Subject: Tracked carrier for weeding tools

Hello,

We fit laser and finger weeders for vegetable growers, one farm at a time, and need something unmanned to carry them: a battery-driven chassis on rubber tracks that straddles the bed. We expect to take 50 a year.

A crop strip 700 mm wide and 300 mm high must pass underneath untouched. The machine must fit a trailer bed of 1,900 by 1,600 mm and weigh at most 320 kg without a tool. The soil is soft, so keep the mean ground pressure under 15 kPa with the tool on.

A tool weighs up to 100 kg and drags with up to 1,000 N at the soil. Our tool heads bolt between two upright faces 570 mm apart, each with a level row of four M12 holes at 45 mm pitch. Other tools are boxes that we set down on something flat. Tool height is changed once or twice a day, over at least 170 mm, and must then stay put. Up to seven devices on the tools need 24 V, 3 A in all, and RS-485.

It should do 2.4 km/h, climb 15 degrees with the tool raised, and work four hours on a charge in normal mixed use. Our chargers and spares suit 48 V and 3 kW of drive power, so please keep to those.

Someone walks beside it. It must be stoppable from either side and from a hand-held transmitter, stand still within 0.5 m on level ground even when the radio link drops, and never restart by itself. We want performance level d of ISO 13849-1 for the stop.

It lives in dust, mud and rain, from 0 to 35 °C. A farm workshop must be able to change a battery or a track with hand tools.

We aim to pay about EUR 18,000 each, without tools. How and where it is made is up to you.

Regards

**Design reasoning**

## What soft beds and a dragging tool ask

I size at the limits: 320 kg plus a 100 kg tool is 420 kg, or 4,120 N. I assume a rolling resistance of 10%.

- Working on the level: 1,000 + 412 = 1,410 N.
- Climbing 15 degrees: 4,120 × sin 15° + 412 = about 1,480 N.
- Turning on the spot, grip 0.6: 0.6 × 4,120 × 1.1 / 4 = 680 N m. Over 1.06 m between tracks that is 640 N, and with rolling about 850 N per track.

Tracks 150 mm wide, with 1,100 mm between first and last road wheel, give 4,120 / (2 × 0.15 × 1.1) = 12.5 kPa.

## Keeping the drive out of the crop

| Choice | Alternative | Why it loses |
|---|---|---|
| Upright motor and right-angle reducer above the track, with a chain down | Motor in line with the track sprocket, inboard | Only 105 mm lie between track and crop strip; the motor alone is 288 long |
| Same | Right-angle reducer on the sprocket's axis, outboard | It is 217 long: 605 + 217 = 822 from the middle, or 1,644 wide |
| Hand-cranked screw lift | Electric lift | Adds a motor, driver and cable for a job done twice a day; the price aim decides |
| Two track frames, a tie and an upper frame, bolted | One large weldment | No play to take up welding distortion across 1,260 mm |

Each side has a 1.5 kW, 48 V servo motor: 4.8 N m at 3,000 rpm. A 40 to 1 reducer and a 1 to 1 chain give 4.8 × 40 × 0.875 = 168 N m at 75 rpm. The reducer is rated 260 N m.

The sprocket has ten teeth and the track a 60 mm pitch, so a turn is 600 mm: 0.75 m/s, or 2.7 km/h. Pull is 168 / 0.0955 = 1,760 N per track, twice the turning load.

The chain pulls 168 / 0.0579 = 2.9 kN. A jack screw under the reducer tightens it.

The drive wheel hangs from one 10 mm outer plate. Its bearing cartridge reaches into the wheel, so the inner bearing sits 10 mm from the track's middle. At peak torque the outer bearing carries 5.8 × 103.5 / 86 = 7 kN.

## One wheel unit for sixteen places

Road wheels, carrier rollers and idlers share one set of axle, two 6204 bearings, seals and twin nylon wheels. The 60 mm track lugs run in the 66 mm between the wheels and guide the track. There is no suspension; at walking pace I accept that.

The idler sits on a square slide, pushed forward by an M16 rod. It can draw back 50 mm to let the track on.

## Holding a tool against the soil

A welded carriage has two rails for the tool heads and a hanging shelf for boxes. Eight rollers run on two frame posts. With the tool on the rails and at the top of travel, a roller carries (1,000 × 1,045 + 1,000 × 427.5) / 250 / 2 = 2.9 kN. That bends a 30 × 30 × 3 post to about 170 MPa. A 1.5 mm wall would reach 280 MPa, above the yield of S235, so these posts are thicker and of S355.

The rails see (500 × 1,000 + 500 × 305) / 2,667 = 245 MPa where their deep pad begins. This also rules out S235. With the weight doubled by a bump it is 302 MPa, under the 355 of S355; fatigue at the pad's fillets isn't worked out.

The shelf's floor is 3 mm sheet of S235. A box of 100 kg on four small feet puts 250 N on each, or 500 N when a bump doubles it. In the middle of the 240 mm between the cross bars, on a strip that I take as 120 mm wide, that gives 500 × 240 / 4 × 6 / (120 × 3²) = 167 MPa. A 1.5 mm sheet would see 333 MPa with the machine at rest, above the yield of S235.

The Tr20 × 4 screw has a lead angle of 4 degrees and holds its load; a star knob clamps it against shaking. With a friction of 0.15, lifting tool and carriage takes 1,210 × 0.009 × tan 13° = 2.5 N m, or 55 N at the 46 mm crank. The bush's flange stands on a thick sleeve welded through the lift beam, so the beam's 2 mm top wall isn't pressed in.

## What 50 a year allows

| Pieces | Material | Process and its demand |
|---|---|---|
| Frame tubes | S235; lift posts S355 | Sawn, drilled, welded; square ends, and sleeves round the main bolts |
| Drive plates, tool rails | S355 | Laser; plates have two bent tabs with reliefs |
| Wheel housings, 700 a year | 6063-T6 | Own extrusion, sawn and bored; one constant section |
| Idler housings, drums, cartridges | 6061-T6 | Milled or turned from bar |
| Shafts, axles, hubs | C45 | Turned; bearing seats fitted |
| Wheels, track sprockets | PA6 | Turned from cast stock, sprocket gaps milled; no mould |
| Cabinet, guards | DC01 | Laser, bent or rolled, welded |
| Deck | 5052-H32 | Laser and bend |
| Wear strips, oil plugs | Acetal | Sawn and drilled |

Motors, reducers, chains, tracks, bearings, lead screw, battery and electrics are bought, except for our own controller board.

## Power, cables and stopping

The 51.2 V, 80 Ah pack stands in the right rear cage, opposite the control cabinet. The cables of the battery and the right motor cross on top of the rear tie in clips, above the crop. Eight capped M12 sockets serve the tools, 4 A in all.

Stop buttons on both sides and a radio stop receiver lie in one chain, each with two contacts. One row cuts contactor, drive torque and tools; the other drops the motor brakes. Neither needs software, and only a reset button restarts.

With 0.07 s for relays and brakes and a grip of 0.5, stopping takes 0.75 × 0.07 + 0.75² / (2 × 0.5 × 9.81) = 0.11 m. A lost link adds 0.3 s, or 0.23 m.

## Putting it together and opening it up

Track frames and tie come first, then the wheel units without their outer wheels. The endless track goes on from the side, followed by outer wheels, drive wheel and drive plate. The upper frame follows. The carriage enters from the rear before the motors, which would block it. Cabinet, deck and battery come last.

For a new battery, its two cables, the hold-down bar and outer stop come off and the pack slides out.

## Check against the brief

| Target | Verdict |
|---|---|
| Crop strip 700 × 300 | Met: 800 wide, 337 high under the clip screws |
| Trailer 1,900 × 1,600 | Met: 1,658 × 1,426 |
| 320 kg | To be weighed: the first budget was 250 kg, the pieces add up to about 290 kg, less than a tenth under the limit |
| 15 kPa | Met: 12.5 kPa even at 320 kg |
| 100 kg and 1,000 N | Static load met by calculation: both on the rails, and the weight of a box on small feet on the shelf; rail fatigue to be worked out before release |
| Tool faces and holes | Met: 570 apart, four 13 mm holes at 45 |
| 170 mm height change, held | Travel met: 200; holding under vibration to be tested |
| Seven devices, 3 A | Met: eight sockets with RS-485, 4 A |
| 2.4 km/h | Met: 2.7 |
| 15 degrees | Pull met: 3,520 N against 1,480; grip to be tested |
| Four hours | Open, see below: 4,096 Wh allows 1,020 W on average |
| 48 V, 3 kW | Met: 51.2 V pack, 2 × 1.5 kW; the buyer has yet to confirm that the chargers suit LiFePO4 |
| Stop within 0.5 m | 0.34 m calculated; to be tested, once the brakes' torque is specified: over 0.5 × 4,120 × 0.0955 / 80 = 2.5 N m each |
| Stops on both sides and by hand-held; no self-restart | Met, unless the reset relay welds: see the next line |
| Performance level d | To be assessed: the receiver is rated d, the whole chain isn't yet proven; its category and failure rates have to be worked out, and the reset relay must be doubled and monitored, so that a welded contact can't allow a restart |
| Dust, rain, 0 to 35 °C | To be tested; the cabinet's vents are IP54, so no jet washing |
| Battery and track change | Battery met; track met, but slow |
| EUR 18,000 | Not costed, the parts list must be priced first; served by the hand lift, the shared wheel unit, sawn tube and the lack of moulds |

One trade-off I accept, and three open points:

- A track change means taking off the drive plate and that side's outer wheels.
- Full draught at full speed takes 1,410 × 0.75 = 1,060 W at the tracks alone, so such work won't last four hours. The buyer has to say how much of it normal use holds; if much, the pack must grow.
- The last road wheel's screws clamp only a coated 3 mm wall and need retightening after the first hours. Sleeves like the track beam's must go in before release.
- If one disc hits a stone with half the weight, doubled by the bump, its nearer bearing sees 4.1 × 68.5 / 31 = 9 kN, above its static rating of about 6.6 kN. Its races may dent, so the bearings must become stronger; between the wheels there is no room to set them far enough apart.

design.py (build123d, millimetres) builds the pieces and their assembly, and ends with product, the parts list, where each made piece names the folder of its shop programs. Its other words: bodies: what moves as one, the first standing still; joins: how the copies of a body hold; joints: a tree, each at 0 in the pose drawn; stops: copies that meet at the end of a range; couples: gears, screws, belts and cables; rolls: how it runs on the floor; cables: drawn only; order: each copy with the way it comes from, and how far; show: about six seconds of the product at work; along: threaded on before the wire is fixed; carries: the load of its use; yearly: how many are made in a year; spec: the ratings, loads, sizes and flows of such a product; drives: what moves each axis; tools: tool points with their payload. Part 1 of 5:

FILE: design.py
"""Rubber-tracked straddle chassis for weeding tools. x runs from the front posts to the rear, left is -y."""
import math
from collections import namedtuple

from build123d import *


Tube = namedtuple("Tube", "w h wall")
Drilling = namedtuple("Drilling", "at along d depth tap tap_depth ream", defaults=(0, 0, 0))

SIDES = (-1, 1)  # left, right
CLEAR = {3: 3.4, 4: 4.5, 5: 5.5, 6: 6.6, 8: 9, 10: 11, 12: 13, 16: 17}  # clearance holes
PITCH = {3: 0.5, 4: 0.7, 5: 0.8, 6: 1, 8: 1.25, 10: 1.5, 12: 1.75, 16: 2}
TAP_DRILL = {3: 2.5, 4: 3.3, 5: 4.2, 6: 5, 8: 6.8, 10: 8.5, 12: 10.2, 16: 14}
VENT_D = 4  # lets the air out of a tube that is welded shut
DRAIN_D, DRAIN_HIGH = 6, 10  # lets the rain out of an upright tube
POST_DRAIN_D = 8  # each post drains into its sill, whose ends are open
WASHER_T = 1.6  # ISO 7089 M6 and M8
LARGE_WASHER = {8: (8.4, 24, 2), 12: (13, 37, 3)}  # ISO 7093
THICK_WASHER = {6: (6.4, 17, 3), 8: (8.4, 23, 4)}  # DIN 6340, over the holes in which a bolt floats
FRAME_SLEEVE, ARM_SLEEVE = (18, CLEAR[8]), (16, CLEAR[10])  # a sleeve, welded in and dressed flush, keeps a bolt from crushing its tube
RAIL_SLEEVE = (18, 14)  # the frame's sleeve stands on it; its bolt floats by 3 each way, which takes up what the welded frames differ by
BEAM_SLEEVE = (14, CLEAR[8])  # leads the pull of a road wheel's screw into both walls of the track beam
ROD_SLEEVE = (25, 19)  # clears the tension rod all round, so that the rod isn't bent
TUBE_INSIDE_R = 1.5
LEAD_IN = 0.5
EDGE_BREAK = 0.25  # on cut edges that a hand meets; drawn only where it is filed by hand, and not tumbled or milled

# ---- Upper frame
FRAME_TUBE = Tube(30, 30, 1.5)
LIFT_POST_TUBE = Tube(30, 30, 3)
FRAME_L, FRAME_HALF, CAGE_W = 1090, 630, 230
SILL_Z, TOP_Z = 435, 1095
CAGE_IN = FRAME_HALF - CAGE_W
BAR = FRAME_TUBE.w
POST_X = (15, 285, 805, 1075)
RAIL_Y = (CAGE_IN + BAR / 2, FRAME_HALF - BAR / 2)
POST_Z = SILL_Z + BAR
POST_L = TOP_Z - BAR - POST_Z
POST_HOLE_Z = range(500, 1041, 90)
FRAME_TIE_L = CAGE_W - 2 * BAR
BRIDGE_L, BRIDGE_BOLT_Y = 2 * CAGE_IN, 250
FRAME_BOLT_X = (240, 560, 920)
LUG_REACH, LUG_D, LUG_T = 51, 40, 8
STOP_LUG, STOP_LUG_X, STOP_LUG_R = (66, 44, 4), 768, 5  # lapped on the third outer post of the right cage, for that side's stop button

# ---- Track frame
BEAM_TUBE, LIGHT_TUBE, TIE_TUBE = Tube(40, 40, 3), Tube(40, 40, 2), Tube(60, 40, 2)
BEAM = BEAM_TUBE.w
TRACK_Y, BEAM_Z, BASE_Z = 530, 165, SILL_Z - BEAM / 2
BASE_Y = (CAGE_IN + BEAM / 2, FRAME_HALF - BEAM / 2)
ARM_X = 1132
BEAM_L = ARM_X - BEAM / 2
LEG_X = (75, 337)
LEG_L = BASE_Z - BEAM_Z - BEAM
FRONT_ARM_L = TRACK_Y - BEAM / 2 - CAGE_IN
BASE_TIE_L = CAGE_W - 2 * BEAM
SOCKET_L, GUIDE_L = 85, 80
ACCESS_D, HOLE_PLUG = 14, (17, 1.5, 9)  # a cap screw's head goes through the far wall; a plug shuts the hole on top, and those below drain the beam
BEAM_PLUG = (5, 13)  # head and depth of the plug in the beam's front end
GUSSET_L, GUSSET_H, GUSSET_T, GUSSET_NOSE = 110, 60, 4, 5
TIE_X, TIE_Z = 1102, BASE_Z - BEAM
TIE_PLATE_X, TIE_PLATE_H, TIE_PLATE_T, TIE_PLATE_R = (1030, 1140), 90, 10, 6
TIE_BOLT_X = (1050, 1092)
TIE_L = 2 * (CAGE_IN - TIE_PLATE_T)
CLIP_D, CLIP_W, CLIP_T, CLIP_FOOT, CLIP_X, CLIP_Y = 30, 20, 2, 25, 1090, 200

# ---- Wheels
TRACK_W, TRACK_T, TRACK_PITCH, TRACK_LINKS = 150, 8, 60, 56
TRACK_LUG_W, TRACK_LUG_H = 60, 20  # drive and guide lugs
LUG_FLANK_R, LUG_FLANK_AT = 32, 15  # each flank is an arc about a point on the cords' line, so that it rolls into the sprocket
WHEEL_D, WHEEL_W, WHEEL_IN = 116, 40, 33
WHEEL_RECESS_D, WHEEL_RECESS, WHEEL_EDGE = 60, 10, 2
ROAD_Z, ROAD_PITCH, ROAD_WHEELS = TRACK_T + WHEEL_D / 2, 220, 6
ROAD_X = [ARM_X - ROAD_PITCH * k for k in reversed(range(ROAD_WHEELS))]
HOUSING_H = BEAM_Z - BEAM / 2 - ROAD_Z
HOUSING_W, HOUSING_L, HOUSING_BOSS_D, HOUSING_CORE_D = 50, 60, 60, 45
HOUSING_TOP, HOUSING_WINDOW, HOUSING_WINDOW_R = 14, (38, 30), 4
HOUSING_SCREW_X, HOUSING_SCREW_Y = 11, 22  # one pair for the beam, one for the rear arm
PIN_D, PIN_AT, PIN_DEEP, HOUSING_PIN_L, ROLLER_PIN_L = 6, (-11, 11), 10, 16, 35  # two spring pins in line with each axle hold it square to the track
RISER_H = 20
CARRIER_X, CARRIER_Z = 586, BEAM_Z + BEAM / 2 + RISER_H + HOUSING_H
IDLER_X, IDLER_Z = -84, 238
BEARING_BORE, BEARING_D, BEARING_W, BEARING_RING_D = 20, 47, 14, 28.6  # ball bearing 6204
CIRCLIP_GROOVE_D, CIRCLIP_GROOVE_W, CIRCLIP_T = 49.5, 1.85, 1.75  # DIN 472 47
SEAL_BORE, SEAL_W = 30, 7  # shaft seal 30 x 47 x 7
SPACER_D, SPACER_BORE, SPACER_L = 25, 20.5, 17
BEARING_END = SPACER_L / 2 + BEARING_W
SLEEVE_D, SLEEVE_FLANGE_D, SLEEVE_FLANGE_T, SLEEVE_FLOOR, SLEEVE_NOSE = 30.1, 38, 3, 5, 1.5  # the wheel's seat is knurled
SLEEVE_END = WHEEL_IN + WHEEL_W - WHEEL_RECESS + SLEEVE_FLANGE_T
AXLE_SEAT_D, AXLE_D, AXLE_SHOULDER, AXLE_END = 20.01, 19.97, 60, 82  # bearing seats k6
AXLE_RELIEF_D, AXLE_RELIEF_W, AXLE_CHAMFER = 9.6, 4.15, 1.2

# ---- Tensioner
SLIDE_TUBE, SLIDE_L, SLIDE_PLAY, SLIDE_SOCKET = Tube(25, 25, 4), 196, 0.4, 12
SLIDE_GUIDE_TUBE, WAY_OFFSET = Tube(40, 40, 5), 0.35  # the slide lies on the front way and under the rear one, and they bear the idler's moment
TENSION_TRAVEL = 50
IDLER_BLOCK, IDLER_NOSE, IDLER_CHAMFER = 60, 29, 12  # the chamfers clear the lugs
IDLER_TAIL = LEG_X[0] - BEAM / 2 - TENSION_TRAVEL - IDLER_X
SLIDE_X = IDLER_X + IDLER_TAIL - SLIDE_SOCKET
ROD_L, ROD_GRIP = 520, 26

# ---- Drive
DRIVE_X, DRIVE_Z, DRUM_D = 1283, 211, 183
DRUM_BORE, DRUM_WEB = 160, 7
STAR_SLEEVE_L, STAR_END_ROOM = 2 * WHEEL_IN, 0.8  # the drums seat on the sleeves, and the nylon has room to swell between them
STAR_TEETH, STAR_T, STAR_BORE = 10, STAR_SLEEVE_L - STAR_END_ROOM, 90  # the sprocket bears on the lugs' whole width
STAR_PITCH_R, STAR_FLANK_R, STAR_ROOT_R = (DRUM_D + TRACK_T) / 2, LUG_FLANK_R + 1, 9.5  # the gap that takes a lug
STAR_SLEEVE = (14, CLEAR[8])  # the hub bolts clamp steel sleeves, so that the nylon doesn't creep
DRUM_SPIGOT_D, DRUM_SPIGOT_L = STAR_BORE - 0.1, 4
HUB_D, HUB_T, HUB_BOLT_R, HUB_BOLTS = 126, 10, 54, 5
HUB_PILOT_D, HUB_PILOT_L, HUB_BARREL_D, HUB_NOSE = 80, 6, 45, 2  # the seal runs on the barrel
SHAFT_D, KEY_W, KEY_H, KEY_SEAT, KEYWAY_TOP = 30, 8, 7, 4, 18.3  # parallel key DIN 6885 8 x 7
SHAFT_GROUND_D, SHAFT_SEAT_D, HUB_SPIGOT_D = SHAFT_D - 0.02, SHAFT_D + 0.01, HUB_PILOT_D - 0.05  # h7, k6 and f7
WHEEL_KEY_L, CHAIN_KEY_L, END_BOLT_DEPTH, END_DRILL_DEPTH = 63, 56, 26, 33  # 68 and 78 MPa on their flanks at the rated torque
PLATE_Y, PLATE_T, PLATE_BEND_R = 612, 10, 10
SHAFT_BEARING_D, SHAFT_BEARING_W, SHAFT_RING_D = 62, 16, 43  # ball bearing 6206
SHAFT_BEARING_Y = (532, 618)  # one lies under the track and one beside the chain
SHAFT_COLLAR_D, SHAFT_FLOAT = 36, 0.2
CARTRIDGE_Y, CARTRIDGE_D, CARTRIDGE_BORE, CARTRIDGE_PLAY = (523, 635), 76, 56, 0.2  # reaches into the drive wheel, and is piloted in the plate
CARTRIDGE_SEAT_D = SHAFT_BEARING_D - 0.02  # N7, so that the rings stay tight in warm aluminium
CARTRIDGE_FLANGE, CARTRIDGE_BOLT_R, CARTRIDGE_BOLTS = (120, 15), 52, 6
SHAFT_SPACER_D, SHAFT_SPACER_BORE, SHAFT_SPACER_L = 38, SHAFT_D + 0.3, 4
CHAIN_PITCH, CHAIN_LINKS, CHAIN_TEETH = 19.05, 46, 19  # roller chain 12B-1, which pulls a tenth of its breaking load at the rated torque
CHAIN_ROLLER, CHAIN_INSIDE, CHAIN_W, CHAIN_PLATE_H = 12.07, 11.68, 19.5, 16.1
CHAIN_WHEEL_T, CHAIN_WHEEL_L, CHAIN_WHEEL_D, CHAIN_HUB_D = 11.1, 60, 124, 55
CHAIN_R = CHAIN_PITCH / 2 / math.sin(math.pi / CHAIN_TEETH)
CHAIN_SPAN = (CHAIN_LINKS - CHAIN_TEETH) / 2 * CHAIN_PITCH
CHAIN_ANGLE = 100
CHAIN_HUB_Y = SHAFT_BEARING_Y[1] + SHAFT_BEARING_W + SHAFT_SPACER_L
CHAIN_Y = CHAIN_HUB_Y + CHAIN_WHEEL_T / 2
GEAR_AT = (CHAIN_SPAN * math.cos(math.radians(CHAIN_ANGLE)), CHAIN_SPAN * math.sin(math.radians(CHAIN_ANGLE)))
GEAR_X, GEAR_Z = DRIVE_X + GEAR_AT[0], DRIVE_Z + GEAR_AT[1]
KEY_ANGLE = CHAIN_ANGLE + 90
HUB_L, HUB_FACE_Y = WHEEL_KEY_L + 6, TRACK_Y - WHEEL_IN - DRUM_WEB
STACK_Y = (SHAFT_BEARING_Y[0] - HUB_L, CHAIN_HUB_Y + CHAIN_WHEEL_L)
SHAFT_Y, SHAFT_L = STACK_Y[0] + 0.5, STACK_Y[1] - STACK_Y[0] - 1
SHAFT_KEYS = ((STACK_Y[0] + HUB_L / 2 - SHAFT_Y, WHEEL_KEY_L), (STACK_Y[1] - CHAIN_WHEEL_L / 2 - SHAFT_Y, CHAIN_KEY_L))
MOTOR_Y, MOTOR_Z, MOTOR_SIDE, MOTOR_PILOT_D, MOTOR_SHAFT = 452, 553, 110, 95, (19, 55)  # servo motor flange 110
MOTOR_FLANGE_T, MOTOR_BAND, MOTOR_L, MOTOR_BRAKE_L, MOTOR_CAP = 14, 34, 197, 60, (83, 31)
MOTOR_PLUG_Z, MOTOR_PLUG_REACH = (150, 225, 244), 32  # power, brake, encoder
MOTOR_KEY, MOTOR_KEY_SEAT, MOTOR_KEY_Z = (6, 6, 32), 3.5, -33  # parallel key DIN 6885 6 x 6
FLANGE_BOLTS = 92  # four holes on a 130 circle, on motor and reducer
GEAR_SIDE, GEAR_PILOT_D, GEAR_FLANGE_T, GEAR_RATIO = 115, 80, 16, 40
GEAR_SLOT = (-2, 6)  # the reducer's travel, down and up
JACK_BAR, JACK_BLOCK_L, JACK_GAP, JACK_SCREW_L = 16, 30, 10, 35  # a screw under the reducer sets the chain and bears its pull
GEAR_SHAFT_END = STACK_Y[1] - 0.5
TAB_Z, TAB_END_Y, TAB_BOLT_Y, TAB_RELIEF = ((146, 260), (350, 452)), 470, (490, 570), 10
TAB_END_Z = ((TAB_Z[0][0], BEAM_Z + BEAM / 2), (BASE_Z - BEAM / 2, BASE_Z + BEAM / 2))  # each tab tapers to its arm
TAB_X = ARM_X + BEAM / 2
TAB_ROOT = TAB_X + PLATE_T + PLATE_BEND_R - DRIVE_X
GUARD_ARCS = ((0, 0, 74), (GEAR_AT[0], GEAR_AT[1] + 4, 80), (GEAR_AT[0] - 65, -48, 15))  # x, z and radius, from the sprocket's axis
GUARD_DEPTH, GUARD_RIM_T, GUARD_FACE_T = 90, 1.2, 1.2
GUARD_NOTCH_Z, GUARD_NOTCH_W = (94, 132), 28  # the chain is oiled here
GUARD_SLIT, GUARD_SLIT_AT = (55, 7), (-90, -41)  # airs the guard
OIL_PLUG = (GUARD_NOTCH_W - 1, GUARD_NOTCH_Z[1] - GUARD_NOTCH_Z[0] - 1, GUARD_DEPTH + GUARD_FACE_T)
OIL_PLUG_AT = (GEAR_AT[0] - GUARD_ARCS[1][2] + OIL_PLUG[0] / 2, sum(GUARD_NOTCH_Z) / 2)
GUARD_BOSS_AT, GUARD_BOSS_D, GUARD_BOSS_TAP = ((-99, 36), (-26, 160), (6, 116)), 14, (16, 21)
MOTOR_TORQUE, MOTOR_RPM, DRIVE_EFFICIENCY = 4.8, 3000, 0.875

# ---- Tool lift
LIFT_X, LIFT_UP, LIFT_DOWN, LIFT_LEAD = 240, 50, 150, 4  # travel and lead
LIFT_PLATE = (300, 560, 1.5)
LIFT_TUBE, LIFT_BEAM_X, LIFT_BEAM_L = Tube(80, 50, 2), 220, 540
LIFT_TOP = TOP_Z + LIFT_PLATE[2] + LIFT_TUBE.h
STIFFENER_Y, STIFFENER_L = 261, POST_X[1] - POST_X[0] - BAR  # welded between the bridges and dressed flush; the lift beam's end stands on it
BUSH_SEAT_D, BUSH_PRESS, BUSH_L, BUSH_FLANGE = 24, 0.04, 95, (34, 11)
BUSH_SLEEVE, BUSH_SLEEVE_L = (32, 22), 55  # the bush's flange stands on it, and it leads the load into both walls of the beam and the plate
SLEEVE_WELD_W = 3  # a ring groove in the plate; its weld joins sleeve, lower wall and plate
LIFT_WINDOW, LIFT_WINDOW_Y, LIFT_WINDOW_R = (60, 170), 150, 10  # lightens the plate where the beam covers it
KNOB_Z, KNOB_D, KNOB_H, KNOB_HUB, KNOB_STUD = LIFT_TOP - BUSH_L + 9, 32, 21, (12, 10), 12  # star knob DIN 6336
THRUST_BORE, THRUST_D, THRUST_H, THRUST_SEAT_D, THRUST_SEAT = 12, 26, 9, 27, 6  # thrust bearing 51101
THRUST_Z = LIFT_TOP + BUSH_FLANGE[1] - THRUST_SEAT
SCREW_D, SCREW_SQUARE, SCREW_TAIL_L, SCREW_END_TAP = 20, 7, 11, 20  # the M12 thrust nut passes over the square's corners
SCREW_NUT_D, SCREW_NUT_L, SCREW_NUT_FLANGE, SCREW_NUT_BOLTS = 30, 34, (58, 40, 10), (22, 38)
HANDWHEEL_Z, HANDWHEEL_D, HANDWHEEL_H, HANDWHEEL_HUB, CRANK = 1179, 106, 43, (24, 20), (13, 80)
CROSSHEAD_TUBE, CROSSHEAD_Z, NUT_PLATE = Tube(40, 60, 3), 940, (50, 64, 8)
NUT_Z = CROSSHEAD_Z + CROSSHEAD_TUBE.h / 2 + NUT_PLATE[2]
SCREW_Z = NUT_Z - SCREW_NUT_L - LIFT_DOWN  # a washer under the screw ends the travel downward
CHEEK_Y, CHEEK_T, CHEEK_WAIST, CHEEK_MARGIN, CHEEK_R = 385, 8, 70, 20, 8
CROSSHEAD_L = 2 * CHEEK_Y
CHEEK_TOP = TOP_Z - BAR - LIFT_UP  # the cheeks meet the bridge at the top of the travel
ROLLER_D, ROLLER_W, ROLLER_FACE, ROLLER_STUD = 35, 18, (27.6, 0.8), (16, 32.5, 17)  # cam follower KR 35 PP
ROLLER_PLAY, ROLLER_SPAN = 0.3, 250
ROLLER_X = BAR / 2 + ROLLER_PLAY + ROLLER_D / 2
ROLLER_Z = (CHEEK_TOP - CHEEK_MARGIN - ROLLER_SPAN, CHEEK_TOP - CHEEK_MARGIN)
ROLLER_SPACER_D, ROLLER_SPACER_BORE, ROLLER_SPACER_L = 28, 16.5, 12
TOOL_RAIL_X, TOOL_RAIL_Y, TOOL_RAIL_Z, TOOL_RAIL_H, TOOL_RAIL_T = (-275, 308), 290, 950, 40, 10
TOOL_RAIL_PAD_X, TOOL_RAIL_PAD_H, TOOL_RAIL_R = (118, 270), 76, 5
TOOL_HOLE_X = range(-255, -119, 45)
SHELF_TUBE, SHELF_Z, SHELF_HALF, SHELF_X = Tube(25, 25, 1.5), 805, CHEEK_Y - 2, (22.5, 287.5)
SHELF_BAR = SHELF_TUBE.w
SHELF_SIDE_L, SHELF_CROSS_L = SHELF_X[1] - SHELF_X[0] + SHELF_BAR, 2 * (SHELF_HALF - SHELF_BAR)
SHELF_FLOOR_T, FLOOR_T, FLOOR_INSET, FLOOR_HOLE_D = 3, 1, 6, 44  # the shelf's floor bears a box on four small feet
HANGER_W, HANGER_L, HANGER_T, HANGER_HOLES = 40, 180, 5, range(40, 161, 40)
STRIP_Z, COUNTERSINK_D = (645, 1060), 13.6
WEAR_STRIP_T, SHELF_STRIP_T = 6, 15  # the cheeks and the shelf bear sideways on them
STRIP_BOLT_Z = POST_HOLE_Z[-3:]

# ---- Rear bay
REAR_X = (POST_X[2] + POST_X[3]) / 2
REAR_HANGER_T, REAR_HANGER_Z, REAR_BOLT_Z = 4, (800, 1060), STRIP_BOLT_Z[::2]
REAR_BAR_L = 2 * (CAGE_IN - WASHER_T - REAR_HANGER_T)  # washers take up what the welded frames differ by
DECK_W, DECK_L, DECK_T = POST_X[3] - POST_X[2] - BAR - 2 * WASHER_T, 790, 2  # lies flush between the bridges, with a seam along each
DECK_FLANGE, DECK_BEND_R = 28, 3
ANTENNA_AT = ((865, 330), (902, 330), (939, 330), (845, -105), (895, -260), (934, -260))
STALK_D, STALK_H, STALK_THREAD, WHIP_D, WHIP_H = 16, 27, 12, 7, 32
SOCKET_HOLE_D = STALK_THREAD + 0.3
RADIO, RADIO_X, RADIO_EARS, RADIO_PORT_PITCH = (90, 170, 36), 905, 186, 26
RECEIVER, RECEIVER_Y, RECEIVER_EARS, RECEIVER_ANTENNA = (70, 100, 32), -220, 124, ANTENNA_AT[3]  # of the radio stop
LEAD_CLIP_W, LEAD_CLIP_T, LEAD_CLIP_FOOT = 15, 1.6, 16  # under the front deck nuts, for the right stop button's lead
BATTERY, BATTERY_X, BATTERY_Y = (180, 180, 560), REAR_X, (CAGE_IN + FRAME_HALF) / 2
BATTERY_POLES, BATTERY_POLE_Z = (-35, 35), 70
TRAY_T, TRAY_LIP, TRAY_L, TRAY_BEND_R = 2.5, 25, 234, 2.5
HOLD_DOWN, HOLD_DOWN_ROD_L = (220, 40, 5), 585
RUNNER, RUNNER_X = (30, 10), 96  # the pack slides out over the heads of the frame bolts, between two rods that stand in the runners
BATTERY_STOP, BATTERY_STOP_Y = (212, 20, 5), BATTERY[1] / 2 + 11  # the outer one is unscrewed for a change of pack
BATTERY_HANDLE, BATTERY_HANDLE_Z = (120, 24, 12), 120  # low, so that a pull doesn't tip the pack

# ---- Cabinet
CABINET_X, CABINET_W, CABINET_H, CABINET_DEPTH = REAR_X, 230, 591, 224.6  # it clears the posts and rails by 5, and their weld beads
CABINET_FOOT = (200, 16, 4)
CABINET_LUG, CABINET_LUG_X, CABINET_LUG_Z, CABINET_LUG_HOLE = (30, 54, 4), (880, 1000), 1048, 10  # the top rail holds the cabinet's head
FAN, FAN_BORE, FAN_SCREWS, FILTER, FILTER_BASE = (120, 25), 114, 105, (130, 20), 3  # axial fan 120 x 25
VENT_Y, VENT_Z = -520, (615, 970)  # in the front wall: the fan blows in below, and the air leaves above
BRAKE_RESISTOR, BRAKE_RESISTOR_AT, BRAKE_RESISTOR_EARS = (140, 60, 30), (-500, 785), (155, 0)  # on the front wall
SHEET_T, SHEET_BEND_R = 1.2, 1.2
CABINET_FRONT = -CAGE_IN - CABINET_DEPTH
FRONT_T = 1.5
SHELL_DEPTH = CABINET_DEPTH - FRONT_T
OPENING_X, OPENING_Z = (840, 1035), (485, 1043)
DOOR_X, DOOR_Z, DOOR_T, DOOR_SWING = (824, 1048), (468, 1060), 2, 140
GASKET_W, GASKET_T = 11, 5  # soft foam of 10 kPa, squeezed by 32%
DOOR_BAR_X, DOOR_BAR_L = 925, 550  # presses the gasket from end to end, and keeps the shut door from lifting off
HINGE_D, HINGE_L, HINGE_Z = 10, 50, (560, 970)
HINGE_X, HINGE_Y = DOOR_X[1] + HINGE_D / 2, CABINET_FRONT - HINGE_D / 2
PANEL_HOLE_D, PANEL_THREAD, PANEL_DEPTH, BEZEL = 22.3, 22, 42, (29, 6)  # 22 mm control devices
FITTING_X = 970
FITTING_Z = {"stop": 995, "lamp": 905, "charge": 845, "reset": 752, "mode": 698, "key": 536}
LOCK_X, LOCK_Z, LOCK_PLATE, LOCK_CAM = 884, 803, (28, 118, 8), (54, 18, 3)
ROOF_SOCKET_X, ROOF_SOCKET_Y, WALL_SOCKET_Z, WALL_SOCKET_Y = (845, 871, 897, 935, 978, 1021), -480, (704, 784), -560
SIGNAL_GLANDS = ((-550, 786), (-530, 835), (-510, 929), (-490, 989), (-470, 1025))  # y, z in the rear wall
STOP_GLAND_Y, STOP_GLAND_Z = -452, {"stop receiver": 868, "right stop": 892}  # in the front wall
POWER_GLAND_X, POWER_GLAND_Z, ISOLATOR_X = (852, 886, 994, 1030), 515, 940  # in the inboard wall
BACKPLATE, BACKPLATE_X, BACKPLATE_Z, BACKPLATE_SCREWS = (188, 480, 6), 938, 800, (168, 460)
BACKPLATE_Y, BACKPLATE_R = -CAGE_IN - SHEET_T - BACKPLATE[2], 3
CLINCH = {5: (6.4, 8.7, 2), 6: (8.7, 11, 4)}  # self-clinching nuts: hole, body and height
EAR_T = 3
# Places on the backplate from its middle, and the two screws of each unit
FUSE_AT, BUS_AT, CONTACTOR_AT, RESISTOR_AT, CONVERTER_AT = (-42, -200), (-42, -158), (52, -192), (52, -138), (60, 150)
DRIVER_AT, CONTROL_FUSE_AT, CHARGE_FUSE_AT, CHARGE_DIODE_AT, BRANCH_FUSE_EARS = ((-47, -30), (47, -30)), (-42, -130), (-40, -226), (40, -230), (62, 0)
FUSE_EARS, CONTACTOR_EARS, RESISTOR_EARS, CONVERTER_EARS, DRIVER_EARS = (88, 0), (68, 0), (62, 0), (0, 112), (0, 156)
DRIVER, CONVERTER, STUD_H = (88, 140, 45), (60, 96, 32), 32
BOARD, BOARD_AT, BOARD_SCREWS, STANDOFF_D, STANDOFF_L = (110, 150, 1.6), (-35, 145), (100, 140), 4.2, 12
BOARD_PLUG_H, BOARD_SCREW_D = 8, 3.2
BOARD_PLUGS = {"supply": (34, 66), "tools": (10, 66), "radio": (-14, 66), "stop": (-36, 66), "interlock": (-48, 50), "reset": (-48, 36), "mode": (-48, 22),
               "lamp": (-48, 0), "fan": (-48, -30), "precharge": (48, -44), "coil": (48, -20), "left brake": (48, 0), "right brake": (48, 20),
               "left driver": (-22, -66), "right driver": (22, -66), "stop receiver": (0, -66), "right stop": (-48, -53)}
BATTERY_LEAD, DRIVER_LEAD, MOTOR_LEAD, SIGNAL_LEAD, THIN_LEAD = 8, 6, 12, 5, 3

UP, DOWN, REARWARD, FORWARD = Rot(0, 0, 0), Rot(180, 0, 0), Rot(0, 90, 0), Rot(0, -90, 0)  # where a piece's z points
STANDING = Rot(90, 0, 0)  # a flat piece, drawn as seen from the left
UPRIGHT, CROSSWISE = Rot(0, -90, 0), Rot(0, 0, 90)  # a tube, drawn along x
ON_BASE = (Align.CENTER, Align.CENTER, Align.MIN)
BELOW = (Align.CENTER, Align.CENTER, Align.MAX)


def outward(side):
    return Rot(-90 * side, 0, 0)


def polar(r, degrees):
    return Vector(r * math.cos(math.radians(degrees)), r * math.sin(math.radians(degrees)))


def corners(w, h):
    return [(i * w / 2, j * h / 2) for i in (-1, 1) for j in (-1, 1)]


def ears(at, span):
    return [(at[0] + k * span[0] / 2, at[1] + k * span[1] / 2) for k in (-1, 1)]


def tube_section(tube):
    with BuildSketch(Plane.YZ) as section:
        RectangleRounded(tube.w, tube.h, tube.wall + TUBE_INSIDE_R)
        RectangleRounded(tube.w - 2 * tube.wall, tube.h - 2 * tube.wall, TUBE_INSIDE_R, mode=Mode.SUBTRACT)
    return section.sketch


def break_ends(piece, axis=Axis.X):
    """Breaks the edges of both end faces of the piece that is being built."""
    ends = piece.faces().sort_by(axis)
    chamfer(ends[0].edges() + ends[-1].edges(), EDGE_BREAK)


def break_outline(piece, thickness):
    """Breaks the cut outline of the bent plate that is being built, on both its sides: the faces that are wider than it is thick."""
    sides = [face for face in piece.faces() if face.area > thickness * face.outer_wire().length / 2]
    rim = [edge for face in sides for edge in face.outer_wire().edges()]
    chamfer([edge for edge in rim if rim.count(edge) == 1], EDGE_BREAK)


def half_section(*points):
    """The outline of a round piece as (radius, z), to be revolved about z."""
    with BuildSketch(Plane.XZ) as section:
        with BuildLine():
            Polyline(*points, close=True)
        make_face()
    return section.sketch


def through(tube, x, way, d, offset=0, walls=2, **more):
    """A hole in a tube, drilled along "+y", "-y", "+z" or "-z" through one wall or both."""
    sign, size = (1 if way[0] == "+" else -1), (tube.w if way[1] == "y" else tube.h)
    at, along = ((x, -sign * size / 2, offset), (0, sign, 0)) if way[1] == "y" else ((x, offset, -sign * size / 2), (0, 0, sign))
    return Drilling(at, along, d, (size if walls == 2 else tube.wall) + 0.3 * d + 1, **more)


def drill(holes):
    """Cuts drilled, tapped and reamed holes into the piece that is being built."""
    for hole in holes:
        with Locations(Plane(hole.at, z_dir=hole.along)):
            Cylinder((hole.ream or hole.d) / 2, hole.depth, align=ON_BASE, mode=Mode.SUBTRACT)
            if hole.tap:
                Cylinder(hole.tap / 2, hole.tap_depth, align=ON_BASE, mode=Mode.SUBTRACT)
                with Locations((0, 0, hole.depth)):
                    Cone(hole.d / 2, 0, 0.3 * hole.d, align=ON_BASE, mode=Mode.SUBTRACT)


def tapped(at, along, size, thread, depth):
    return Drilling(at, along, TAP_DRILL[size], depth, size, thread)


def leaving_angles(circles):
    """Where a band that runs anticlockwise round circles (x, y, r) leaves each for the next."""
    return [math.degrees(math.atan2(b[1] - a[1], b[0] - a[0]) - math.acos((a[2] - b[2]) / math.dist(a[:2], b[:2])))
            for a, b in zip(circles, circles[1:] + circles[:1])]


def band(circles, grow=0):
    """The closed line of arcs and tangents round the circles, grow outside them."""
    angles = leaving_angles(circles)
    with BuildLine() as line:
        for k, (x, y, r) in enumerate(circles):
            nx, ny, nr = circles[(k + 1) % len(circles)]
            arc = CenterArc((x, y), r + grow, angles[k - 1], (angles[k] - angles[k - 1]) % 360)
            Line(arc @ 1, Vector(nx, ny) + polar(nr + grow, angles[k]))
    return Wire(line.edges())


# ---------------------------------------------------------------- Upper frame, MIG welded

SILL_RAIL_HOLES = [through(FRAME_TUBE, x, "-z", FRAME_SLEEVE[0]) for x in FRAME_BOLT_X] + [through(FRAME_TUBE, x, "-z", POST_DRAIN_D, walls=1) for x in POST_X]
POST_HOLES = [through(FRAME_TUBE, z - POST_Z, "+y", CLEAR[6]) for z in POST_HOLE_Z]
FRAME_TIE_HOLES = [through(FRAME_TUBE, FRAME_TIE_L / 2, "+z", VENT_D, walls=1)]
BRIDGE_HOLES = [through(FRAME_TUBE, BRIDGE_L / 2 + k * BRIDGE_BOLT_Y, "-z", FRAME_SLEEVE[0]) for k in (-1, 1)]
DECK_BRIDGE_HOLES = [through(FRAME_TUBE, BRIDGE_L / 2 + k * BRIDGE_BOLT_Y, "+y", CLEAR[6]) for k in (-1, 1)]


def make_sill_rail():
    with BuildPart() as rail:
        extrude(tube_section(FRAME_TUBE), FRAME_L)
        break_ends(rail)
        drill(SILL_RAIL_HOLES)
    return rail.part


def make_top_rail():
    with BuildPart() as rail:
        extrude(tube_section(FRAME_TUBE), FRAME_L)
        break_ends(rail)
    return rail.part


def make_post():
    with BuildPart() as post:
        extrude(tube_section(FRAME_TUBE), POST_L)
        break_ends(post)
        drill(POST_HOLES)
    return post.part


def make_lift_post():
    with BuildPart() as post:
        extrude(tube_section(LIFT_POST_TUBE), POST_L)
        drill(POST_HOLES)
    return post.part


def make_frame_tie():
    with BuildPart() as tie:
        extrude(tube_section(FRAME_TUBE), FRAME_TIE_L)
        drill(FRAME_TIE_HOLES)
    return tie.part


def make_bridge_tube():
    with BuildPart() as tube:
        extrude(tube_section(FRAME_TUBE), BRIDGE_L)
        drill(BRIDGE_HOLES)
    return tube.part


def make_deck_bridge():
    with BuildPart() as tube:
        extrude(tube_section(FRAME_TUBE), BRIDGE_L)
        drill(DECK_BRIDGE_HOLES)
    return tube.part


def bolt_sleeve(d, bore, length):
    with BuildPart() as sleeve:
        Cylinder(d / 2, length, align=BELOW)
        Hole(bore / 2)
    return sleeve.part


def make_rod_sleeve():
    return bolt_sleeve(*ROD_SLEEVE, BEAM)


def make_frame_sleeve():
    return bolt_sleeve(*FRAME_SLEEVE, BAR)


def make_rail_sleeve():
    return bolt_sleeve(*RAIL_SLEEVE, BEAM)


def make_arm_sleeve():
    return bolt_sleeve(*ARM_SLEEVE, BEAM)


def make_beam_sleeve():
    return bolt_sleeve(*BEAM_SLEEVE, BEAM)


def make_top_link_lug():
    with BuildPart() as lug:
        with BuildSketch():
            Rectangle(LUG_REACH, BAR, align=(Align.MAX, Align.CENTER))
            with Locations((-LUG_REACH, 0)):
                Circle(LUG_D / 2)
                Circle(CLEAR[12] / 2, mode=Mode.SUBTRACT)
        extrude(amount=LUG_T)
    return lug.part


def make_cabinet_lug():
    with BuildPart() as lug:
        with BuildSketch():
            with Locations((0, -CABINET_LUG[0] / 2)):
                RectangleRounded(*CABINET_LUG[:2], 3, align=(Align.CENTER, Align.MIN))
            Circle(CABINET_LUG_HOLE / 2, mode=Mode.SUBTRACT)
        extrude(amount=CABINET_LUG[2])
    return lug.part


def make_stop_switch_lug():
    with BuildPart() as lug:
        with BuildSketch():
            with Locations((STOP_LUG[1] / 2, 0)):
                RectangleRounded(*STOP_LUG[:2], STOP_LUG_R, align=(Align.MAX, Align.CENTER))
            Circle(PANEL_HOLE_D / 2, mode=Mode.SUBTRACT)
        extrude(amount=STOP_LUG[2])
    return lug.part


# ---------------------------------------------------------------- Track frames, MIG welded

ROAD_SCREW_X = [x + k * HOUSING_SCREW_X for x in ROAD_X[:-1] for k in (-1, 1)]
CARRIER_SCREW_X = [CARRIER_X + k * HOUSING_SCREW_X for k in (-1, 1)]
ARM_SCREW_Y = [TRACK_Y + k * HOUSING_SCREW_Y for k in (-1, 1)]


def screw_seats(places, way):
    """A clearance hole in the wall that the screw clamps, and an access hole in the wall opposite."""
    back = {"+z": "-z", "-z": "+z"}[way]
    return [through(BEAM_TUBE, x, w, d, walls=1) for w, d in ((way, CLEAR[8]), (back, ACCESS_D)) for x in places]


def pin_holes(places, way, offsets=PIN_AT):
    return [through(BEAM_TUBE, x, way, PIN_D, offset, walls=1) for x in places for offset in offsets]


TRACK_BEAM_HOLES = [through(BEAM_TUBE, x, "+z", BEAM_SLEEVE[0]) for x in ROAD_SCREW_X] + pin_holes(ROAD_X[:-1], "+z")
TRACK_BEAM_HOLES += screw_seats(CARRIER_SCREW_X, "-z") + pin_holes([CARRIER_X], "-z")
BASE_RAIL_HOLES = [through(LIGHT_TUBE, x, "-z", RAIL_SLEEVE[0], offset=(BEAM - BAR) / 2) for x in FRAME_BOLT_X]
INNER_RAIL_HOLES = BASE_RAIL_HOLES + [through(LIGHT_TUBE, x, "+y", ARM_SLEEVE[0]) for x in TIE_BOLT_X]
BASE_TIE_HOLES = [through(LIGHT_TUBE, BASE_TIE_L / 2, "+z", VENT_D, walls=1)]
UPPER_ARM_HOLES = [through(BEAM_TUBE, y - CAGE_IN, "+y", ARM_SLEEVE[0]) for y in TAB_BOLT_Y]
LOWER_ARM_HOLES = UPPER_ARM_HOLES + screw_seats([y - CAGE_IN for y in ARM_SCREW_Y], "+z") + pin_holes([TRACK_Y - CAGE_IN + u for u in PIN_AT], "+z", [0])
GUIDE_HOLE_AT = IDLER_Z - BEAM_Z - BEAM / 2
GUIDE_HOLE, GUIDE_HOLE_R = SLIDE_TUBE.w + 2 * SLIDE_PLAY, 4
DRAIN = [through(SLIDE_GUIDE_TUBE, DRAIN_HIGH, "+z", DRAIN_D, walls=1)]
ROD_POST_HOLES = [through(BEAM_TUBE, GUIDE_HOLE_AT, "-z", ROD_SLEEVE[0]), *DRAIN]
REAR_TIE_HOLES = [through(TIE_TUBE, TIE_L / 2 + k * CLIP_Y, "-z", RAIL_SLEEVE[0], offset=TIE_X - CLIP_X - CLIP_FOOT) for k in (-1, 1)]


def make_track_beam():
    with BuildPart() as beam:
        extrude(tube_section(BEAM_TUBE), BEAM_L)
        drill(TRACK_BEAM_HOLES)
    return beam.part


def make_inner_base_rail():
    with BuildPart() as rail:
        extrude(tube_section(LIGHT_TUBE), BEAM_L)
        break_ends(rail)
        drill(INNER_RAIL_HOLES)
    return rail.part


def make_outer_base_rail():
    with BuildPart() as rail:
        extrude(tube_section(LIGHT_TUBE), BEAM_L)
        break_ends(rail)
        drill(BASE_RAIL_HOLES)
    return rail.part


def make_base_tie():
    with BuildPart() as tie:
        extrude(tube_section(LIGHT_TUBE), BASE_TIE_L)
        drill(BASE_TIE_HOLES)
    return tie.part


def make_leg():
    with BuildPart() as leg:
        extrude(tube_section(BEAM_TUBE), LEG_L)
        drill(DRAIN)
    return leg.part


def make_front_arm():
    with BuildPart() as arm:
        extrude(tube_section(BEAM_TUBE), FRONT_ARM_L)
    return arm.part


def make_lower_rear_arm():
    with BuildPart() as arm:
        extrude(tube_section(BEAM_TUBE), CAGE_W)
        drill(LOWER_ARM_HOLES)
    return arm.part


def make_upper_rear_arm():
    with BuildPart() as arm:
        extrude(tube_section(BEAM_TUBE), CAGE_W)
        drill(UPPER_ARM_HOLES)
    return arm.part


def make_mast_socket():
    with BuildPart() as socket:
        extrude(tube_section(LIGHT_TUBE), SOCKET_L)
        drill(DRAIN)
    return socket.part


def make_slide_guide():
    with BuildPart() as guide:
        extrude(tube_section(SLIDE_GUIDE_TUBE), GUIDE_L)
        for wall in (1, -1):  # front, rear
            with BuildSketch():
                with Locations((GUIDE_HOLE_AT + wall * WAY_OFFSET, 0)):
                    RectangleRounded(GUIDE_HOLE, GUIDE_HOLE, GUIDE_HOLE_R)
            extrude(amount=wall * BEAM, mode=Mode.SUBTRACT)
        drill(DRAIN)
    return guide.part


def make_rod_post():
    with BuildPart() as post:
        extrude(tube_section(BEAM_TUBE), GUIDE_L)
        drill(ROD_POST_HOLES)
    return post.part


def make_gusset():
    with BuildPart() as gusset:
        with BuildSketch():
            Polygon((0, 0), (0, -GUSSET_H), (GUSSET_NOSE, -GUSSET_H), (GUSSET_L, -GUSSET_NOSE), (GUSSET_L, 0), align=None)
        extrude(amount=GUSSET_T / 2, both=True)
    return gusset.part


def make_rear_tie():
    with BuildPart() as tie:
        extrude(tube_section(TIE_TUBE), TIE_L)
        drill(REAR_TIE_HOLES)
    return tie.part


def make_tie_plate():
    with BuildPart() as plate:
        with BuildSketch():
            RectangleRounded(TIE_PLATE_X[1] - TIE_PLATE_X[0], TIE_PLATE_H, TIE_PLATE_R, align=(Align.MIN, Align.MAX))
            with Locations(*[(x - TIE_PLATE_X[0], -BEAM / 2) for x in TIE_BOLT_X]):
                Circle(CLEAR[10] / 2, mode=Mode.SUBTRACT)
        extrude(amount=TIE_PLATE_T / 2, both=True)
    return plate.part


def make_hole_plug():
    (head, tall, deep), r, wall = HOLE_PLUG, ACCESS_D / 2 - 0.05, BEAM_TUBE.wall
    with BuildPart() as plug:
        revolve(half_section((0, 0), (r - 1, 0), (r - 1, -deep), (r - 0.5, -deep), (r + 0.45, -wall - 0.8), (r, -wall - 0.1), (r, 0), (head / 2, 0),
                             (head / 2, tall - 0.5), (head / 2 - 1, tall), (0, tall)), Axis.Z)
        with Locations((0, 0, -0.8)):  # six fingers
            with PolarLocations(r, 6):
                Box(r, 1.6, deep, align=BELOW, mode=Mode.SUBTRACT)
    return plug.part


def make_beam_plug():
    (head, deep), inside = BEAM_PLUG, BEAM - 2 * BEAM_TUBE.wall
    with BuildPart() as plug:
        with BuildSketch():
            RectangleRounded(BEAM, BEAM, BEAM_TUBE.wall + TUBE_INSIDE_R)
        extrude(amount=head)
        fillet(plug.faces().sort_by(Axis.Z)[-1].edges(), 2)
        with BuildSketch():  # the ribs are drawn as a plain sleeve
            RectangleRounded(inside, inside, TUBE_INSIDE_R)
            Rectangle(inside - 4, inside - 4, mode=Mode.SUBTRACT)
        extrude(amount=-deep)
    return plug.part


# ---------------------------------------------------------------- Twin wheel: the axle is z, the mounting face looks to +y

HOUSING_HOLES = [tapped((x, HOUSING_H, z), (0, -1, 0), 8, HOUSING_TOP + 3, HOUSING_TOP + 6)
                 for x, z in ears((0, 0), (2 * HOUSING_SCREW_X, 0)) + ears((0, 0), (0, 2 * HOUSING_SCREW_Y))]
HOUSING_HOLES += [Drilling((0, HOUSING_H, u), (0, -1, 0), PIN_D, HOUSING_TOP + 4) for u in PIN_AT]
RISER_HOLES = [Drilling((k * HOUSING_SCREW_X, 0, RISER_H), (0, 0, -1), CLEAR[8], RISER_H + 4) for k in (-1, 1)]
RISER_HOLES += [Drilling((0, u, RISER_H), (0, 0, -1), PIN_D, RISER_H + 4) for u in PIN_AT]
GROOVE_Z = (-SPACER_L / 2, SPACER_L / 2 - CIRCLIP_GROOVE_W)
SOCKET, SOCKET_R = SLIDE_TUBE.w + 0.2, 4
IDLER_TAP = tapped((0, IDLER_TAIL - SLIDE_SOCKET, 0), (0, -1, 0), 16, ROD_GRIP + 4, ROD_GRIP + 11)


def housing_section():
    """The extruded section, with its cored hole."""
    with BuildSketch() as section:
        Circle(HOUSING_BOSS_D / 2)
        Rectangle(HOUSING_W, HOUSING_H, align=(Align.CENTER, Align.MIN))
        fillet(section.vertices().group_by(Axis.Y)[-1], 1)
        Circle(HOUSING_CORE_D / 2, mode=Mode.SUBTRACT)
        with Locations((0, HOUSING_H - HOUSING_TOP - HOUSING_WINDOW[1] / 2)):
            RectangleRounded(*HOUSING_WINDOW, HOUSING_WINDOW_R, mode=Mode.SUBTRACT)
    return section.sketch


def bearing_bore():
    """K7 seat for two 6204 bearings and two seals, with the grooves of two DIN 472 circlips."""
    r, end = BEARING_D / 2, HOUSING_L / 2
    grooves = [p for z in GROOVE_Z for p in ((r, z), (CIRCLIP_GROOVE_D / 2, z), (CIRCLIP_GROOVE_D / 2, z + CIRCLIP_GROOVE_W), (r, z + CIRCLIP_GROOVE_W))]
    return half_section((0, -end), (r + LEAD_IN, -end), (r, LEAD_IN - end), *grooves, (r, end - LEAD_IN), (r + LEAD_IN, end), (0, end))


def make_wheel_housing():
    with BuildPart() as housing:
        extrude(housing_section(), HOUSING_L / 2, both=True)
        revolve(bearing_bore(), Axis.Z, mode=Mode.SUBTRACT)
        drill(HOUSING_HOLES)
    return housing.part

def make_idler_housing():
    with BuildPart() as housing:
        with Locations((0, -IDLER_NOSE)):
            Box(IDLER_BLOCK, IDLER_NOSE + IDLER_TAIL, HOUSING_L, align=(Align.CENTER, Align.MIN, Align.CENTER))
        chamfer(housing.edges().filter_by(Axis.Z).group_by(Axis.Y)[0], IDLER_CHAMFER)
        revolve(bearing_bore(), Axis.Z, mode=Mode.SUBTRACT)
        with BuildSketch(Plane.XZ.offset(-IDLER_TAIL)):  # the slide's socket
            RectangleRounded(SOCKET, SOCKET, SOCKET_R)
        extrude(amount=SLIDE_SOCKET, mode=Mode.SUBTRACT)
        drill([IDLER_TAP])
    return housing.part


def make_roller_riser():
    with BuildPart() as riser:
        Box(HOUSING_W, BEAM, RISER_H, align=ON_BASE)
        drill(RISER_HOLES)
    return riser.part


def make_idler_slide():
    with BuildPart() as slide:
        extrude(tube_section(SLIDE_TUBE), SLIDE_L)
    return slide.part


def make_axle():
    relief = AXLE_SHOULDER + AXLE_RELIEF_W
    half = [(AXLE_SEAT_D / 2, BEARING_END), (AXLE_D / 2, BEARING_END + LEAD_IN), (AXLE_D / 2, AXLE_SHOULDER - 1), (AXLE_D / 2 - 1, AXLE_SHOULDER),
            (AXLE_RELIEF_D / 2, AXLE_SHOULDER), (AXLE_RELIEF_D / 2, relief), (6, relief), (6, AXLE_END - AXLE_CHAMFER), (6 - AXLE_CHAMFER, AXLE_END),
            (0, AXLE_END)]  # M12 ends
    with BuildPart() as axle:
        revolve(half_section(*[(r, -z) for r, z in reversed(half)], *half), Axis.Z)
    return axle.part


def make_bearing_spacer():
    with BuildPart() as spacer:
        Cylinder(SPACER_D / 2, SPACER_L)
        Hole(SPACER_BORE / 2)
    return spacer.part


def make_wheel_sleeve():
    with BuildPart() as sleeve:
        with Locations((0, 0, BEARING_END)):
            Cylinder(SEAL_BORE / 2, SLEEVE_END - BEARING_END, align=ON_BASE)
        chamfer(sleeve.faces().sort_by(Axis.Z)[0].edges(), SLEEVE_NOSE)  # leads into the seal and clears the outer ring
        with Locations((0, 0, SLEEVE_END)):
            Cylinder(SLEEVE_D / 2, SLEEVE_END - WHEEL_IN, align=BELOW)
            Cylinder(SLEEVE_FLANGE_D / 2, SLEEVE_FLANGE_T, align=BELOW)
        chamfer(sleeve.faces().sort_by(Axis.Z)[-1].edges(), LEAD_IN)
        Cylinder(BEARING_BORE / 2, SLEEVE_END - SLEEVE_FLOOR, align=ON_BASE, mode=Mode.SUBTRACT)
        chamfer(sleeve.faces().sort_by(Axis.Z)[0].inner_wires()[0].edges(), LEAD_IN)
        Hole(CLEAR[12] / 2)
    return sleeve.part


def make_wheel():
    with BuildPart() as wheel:
        Cylinder(WHEEL_D / 2, WHEEL_W, align=ON_BASE)
        chamfer(wheel.edges().filter_by(GeomType.CIRCLE), WHEEL_EDGE)
        with Locations((0, 0, WHEEL_W)):
            CounterBoreHole(SEAL_BORE / 2, WHEEL_RECESS_D / 2, WHEEL_RECESS)
        chamfer(wheel.edges().filter_by(GeomType.CIRCLE).group_by(Edge.radius)[0].sort_by(Axis.Z)[-1], LEAD_IN)
    return wheel.part


def make_bearing_inner_ring(bore=BEARING_BORE, d=BEARING_RING_D, width=BEARING_W):
    with BuildPart() as ring:
        Cylinder(d / 2, width, align=ON_BASE)
        Hole(bore / 2)
    return ring.part


def make_bearing_outer_ring(bore=BEARING_RING_D, d=BEARING_D, width=BEARING_W):
    with BuildPart() as ring:
        Cylinder(d / 2, width, align=ON_BASE)
        chamfer(ring.edges().filter_by(GeomType.CIRCLE), 0.3)
        Hole(bore / 2 + 0.05)
    return ring.part


def make_spring_pin(length):
    with BuildPart() as pin:  # ISO 8752
        Cylinder(PIN_D / 2, length, align=BELOW)
        chamfer(pin.edges().filter_by(GeomType.CIRCLE), 0.6)
        Hole(0.3 * PIN_D)
        Box(0.7, PIN_D, length, align=(Align.CENTER, Align.MAX, Align.MAX), mode=Mode.SUBTRACT)
    return pin.part


def make_circlip():
    back, lug, gap, eye = 4.4, 6.4, 7.3, 2.5
    r = CIRCLIP_GROOVE_D / 2
    with BuildPart() as ring:
        with BuildSketch():
            Circle(r)
            with Locations((0, -0.2 * back)):
                Circle(r - 0.8 * back, mode=Mode.SUBTRACT)
            with Locations((0, lug / 2 - r + 1)):
                Rectangle(gap + 4 * eye, lug)
            Circle(r, mode=Mode.INTERSECT)
            Rectangle(gap, r, align=(Align.CENTER, Align.MAX), mode=Mode.SUBTRACT)
            with Locations(*ears((0, lug - r - 1.5), (gap + 2 * eye, 0))):
                Circle(eye / 2, mode=Mode.SUBTRACT)
        extrude(amount=CIRCLIP_T)
    return ring.part


def make_shaft_seal(bore=SEAL_BORE, d=BEARING_D):
    r, big = bore / 2, d / 2
    with BuildPart() as seal:  # air side on z = 0
        revolve(half_section((r, 0.3), (r + 1.5, 0), (big - 0.6, 0), (big, 0.7), (big, SEAL_W - 0.7), (big - 0.6, SEAL_W), (big - 2.4, SEAL_W), (big - 2.4, 2),
                             (r + 2.1, 2), (r + 2.5, 6), (r + 1.6, 6.6), (r, 5), (r + 1.4, 2), (r, 0.7)), Axis.Z)
    return seal.part


TRACK_CIRCLES = [(DRIVE_X, DRIVE_Z, DRUM_D / 2), (CARRIER_X, CARRIER_Z, WHEEL_D / 2), (IDLER_X, IDLER_Z, WHEEL_D / 2),
                 (ROAD_X[0], ROAD_Z, WHEEL_D / 2), (ROAD_X[-1], ROAD_Z, WHEEL_D / 2)]


def flanks(r):
    """What two arcs enclose that lie to either side of the y axis: a lug, or its gap in the sprocket."""
    with BuildSketch() as lens:
        with Locations((-LUG_FLANK_AT, 0)):
            Circle(r)
        with Locations((LUG_FLANK_AT, 0)):
            Circle(r, mode=Mode.INTERSECT)
    return lens.sketch


def lug_section():
    with BuildSketch() as lug:
        add(flanks(LUG_FLANK_R))
        Rectangle(TRACK_PITCH, TRACK_T / 2 + TRACK_LUG_H, align=(Align.CENTER, Align.MIN), mode=Mode.INTERSECT)
    return lug.sketch


def make_track():
    cords = band(TRACK_CIRCLES, TRACK_T / 2)
    first = (KEY_ANGLE + 180 / STAR_TEETH - leaving_angles(TRACK_CIRCLES)[-1]) % (360 / STAR_TEETH) + 2 * 360 / STAR_TEETH
    start = cords.param_at_point(Vector(DRIVE_X, DRIVE_Z) + polar(STAR_PITCH_R, leaving_angles(TRACK_CIRCLES)[-1] + first))
    spots = [(start + k / TRACK_LINKS) % 1 for k in range(TRACK_LINKS)]
    lug = lug_section()
    with BuildPart() as track:
        extrude(Face(band(TRACK_CIRCLES, TRACK_T), [band(TRACK_CIRCLES)]), TRACK_W / 2, both=True)
        with BuildSketch():
            with Locations(*[Location(cords @ u, math.degrees(math.atan2((cords % u).Y, (cords % u).X))) for u in spots]):
                add(lug)
        extrude(amount=TRACK_LUG_W / 2, both=True)
    return track.part


# ---------------------------------------------------------------- Drive: shafts lie along z, which points outward, keys at +x

HUB_BOLT_AT = [tuple(polar(HUB_BOLT_R, k * 360 / HUB_BOLTS))[:2] for k in range(HUB_BOLTS)]
HUB_Z = (STACK_Y[0] - HUB_FACE_Y, SHAFT_BEARING_Y[0] - HUB_FACE_Y)
HUB_HOLES = [tapped((x, y, 0), (0, 0, -1), 8, HUB_T + 3, HUB_T + 6) for x, y in HUB_BOLT_AT]
DRUM_HOLES = [Drilling((x, y, 0), (0, 0, 1), CLEAR[8], DRUM_WEB + 5) for x, y in HUB_BOLT_AT]
STAR_HOLES = [Drilling((x, y, STAR_T / 2), (0, 0, -1), STAR_SLEEVE[0], STAR_T + 6) for x, y in HUB_BOLT_AT]
CARTRIDGE_Z = [y - PLATE_Y for y in CARTRIDGE_Y]
CARTRIDGE_SHOULDERS = (SHAFT_BEARING_Y[0] + SHAFT_BEARING_W - PLATE_Y, SHAFT_BEARING_Y[1] - SHAFT_FLOAT - PLATE_Y)
CARTRIDGE_BOLT_AT = [tuple(polar(CARTRIDGE_BOLT_R, k * 360 / CARTRIDGE_BOLTS))[:2] for k in range(CARTRIDGE_BOLTS)]
CARTRIDGE_HOLES = [tapped((x, y, 0), (0, 0, -1), 8, CARTRIDGE_FLANGE[1] + 3, CARTRIDGE_FLANGE[1] + 6) for x, y in CARTRIDGE_BOLT_AT]
SHAFT_SEATS = [(y - SHAFT_Y, y - SHAFT_Y + SHAFT_BEARING_W) for y in SHAFT_BEARING_Y]
SHAFT_HOLES = [tapped((0, 0, z), (0, 0, way), 12, END_BOLT_DEPTH, END_DRILL_DEPTH) for z, way in ((0, 1), (SHAFT_L, -1))]
GUARD_BOSS_HOLE = tapped((0, 0, 0), (0, 0, 1), 6, *GUARD_BOSS_TAP)
TAB_FLAT = PLATE_Y - PLATE_BEND_R - TAB_END_Y
GUARD_SCREW_AT = (*GUARD_BOSS_AT, OIL_PLUG_AT)
PLATE_HOLES = [Drilling((x, y, 0), (0, 0, 1), CLEAR[size], PLATE_T + 4) for size, places in ((6, GUARD_SCREW_AT), (8, CARTRIDGE_BOLT_AT)) for x, y in places]
JACK_HOLE = tapped((0, 0, 0), (0, 0, 1), 8, JACK_BAR + 3, JACK_BAR + 6)


def keyed_bore():
    with BuildSketch() as bore:
        Circle(SHAFT_D / 2)
        Rectangle(KEYWAY_TOP, KEY_W, align=(Align.MIN, Align.CENTER))
    return bore.sketch


def tab_outline(k, root):
    """The flat of a tab, which begins at x = root and runs toward -x."""
    (low, high), (end_low, end_high) = ([z - DRIVE_Z for z in zs] for zs in (TAB_Z[k], TAB_END_Z[k]))
    with BuildSketch() as tab:
        Polygon((root, low), (root, high), (root - TAB_FLAT, end_high), (root - TAB_FLAT, end_low), align=None)
    return tab.sketch
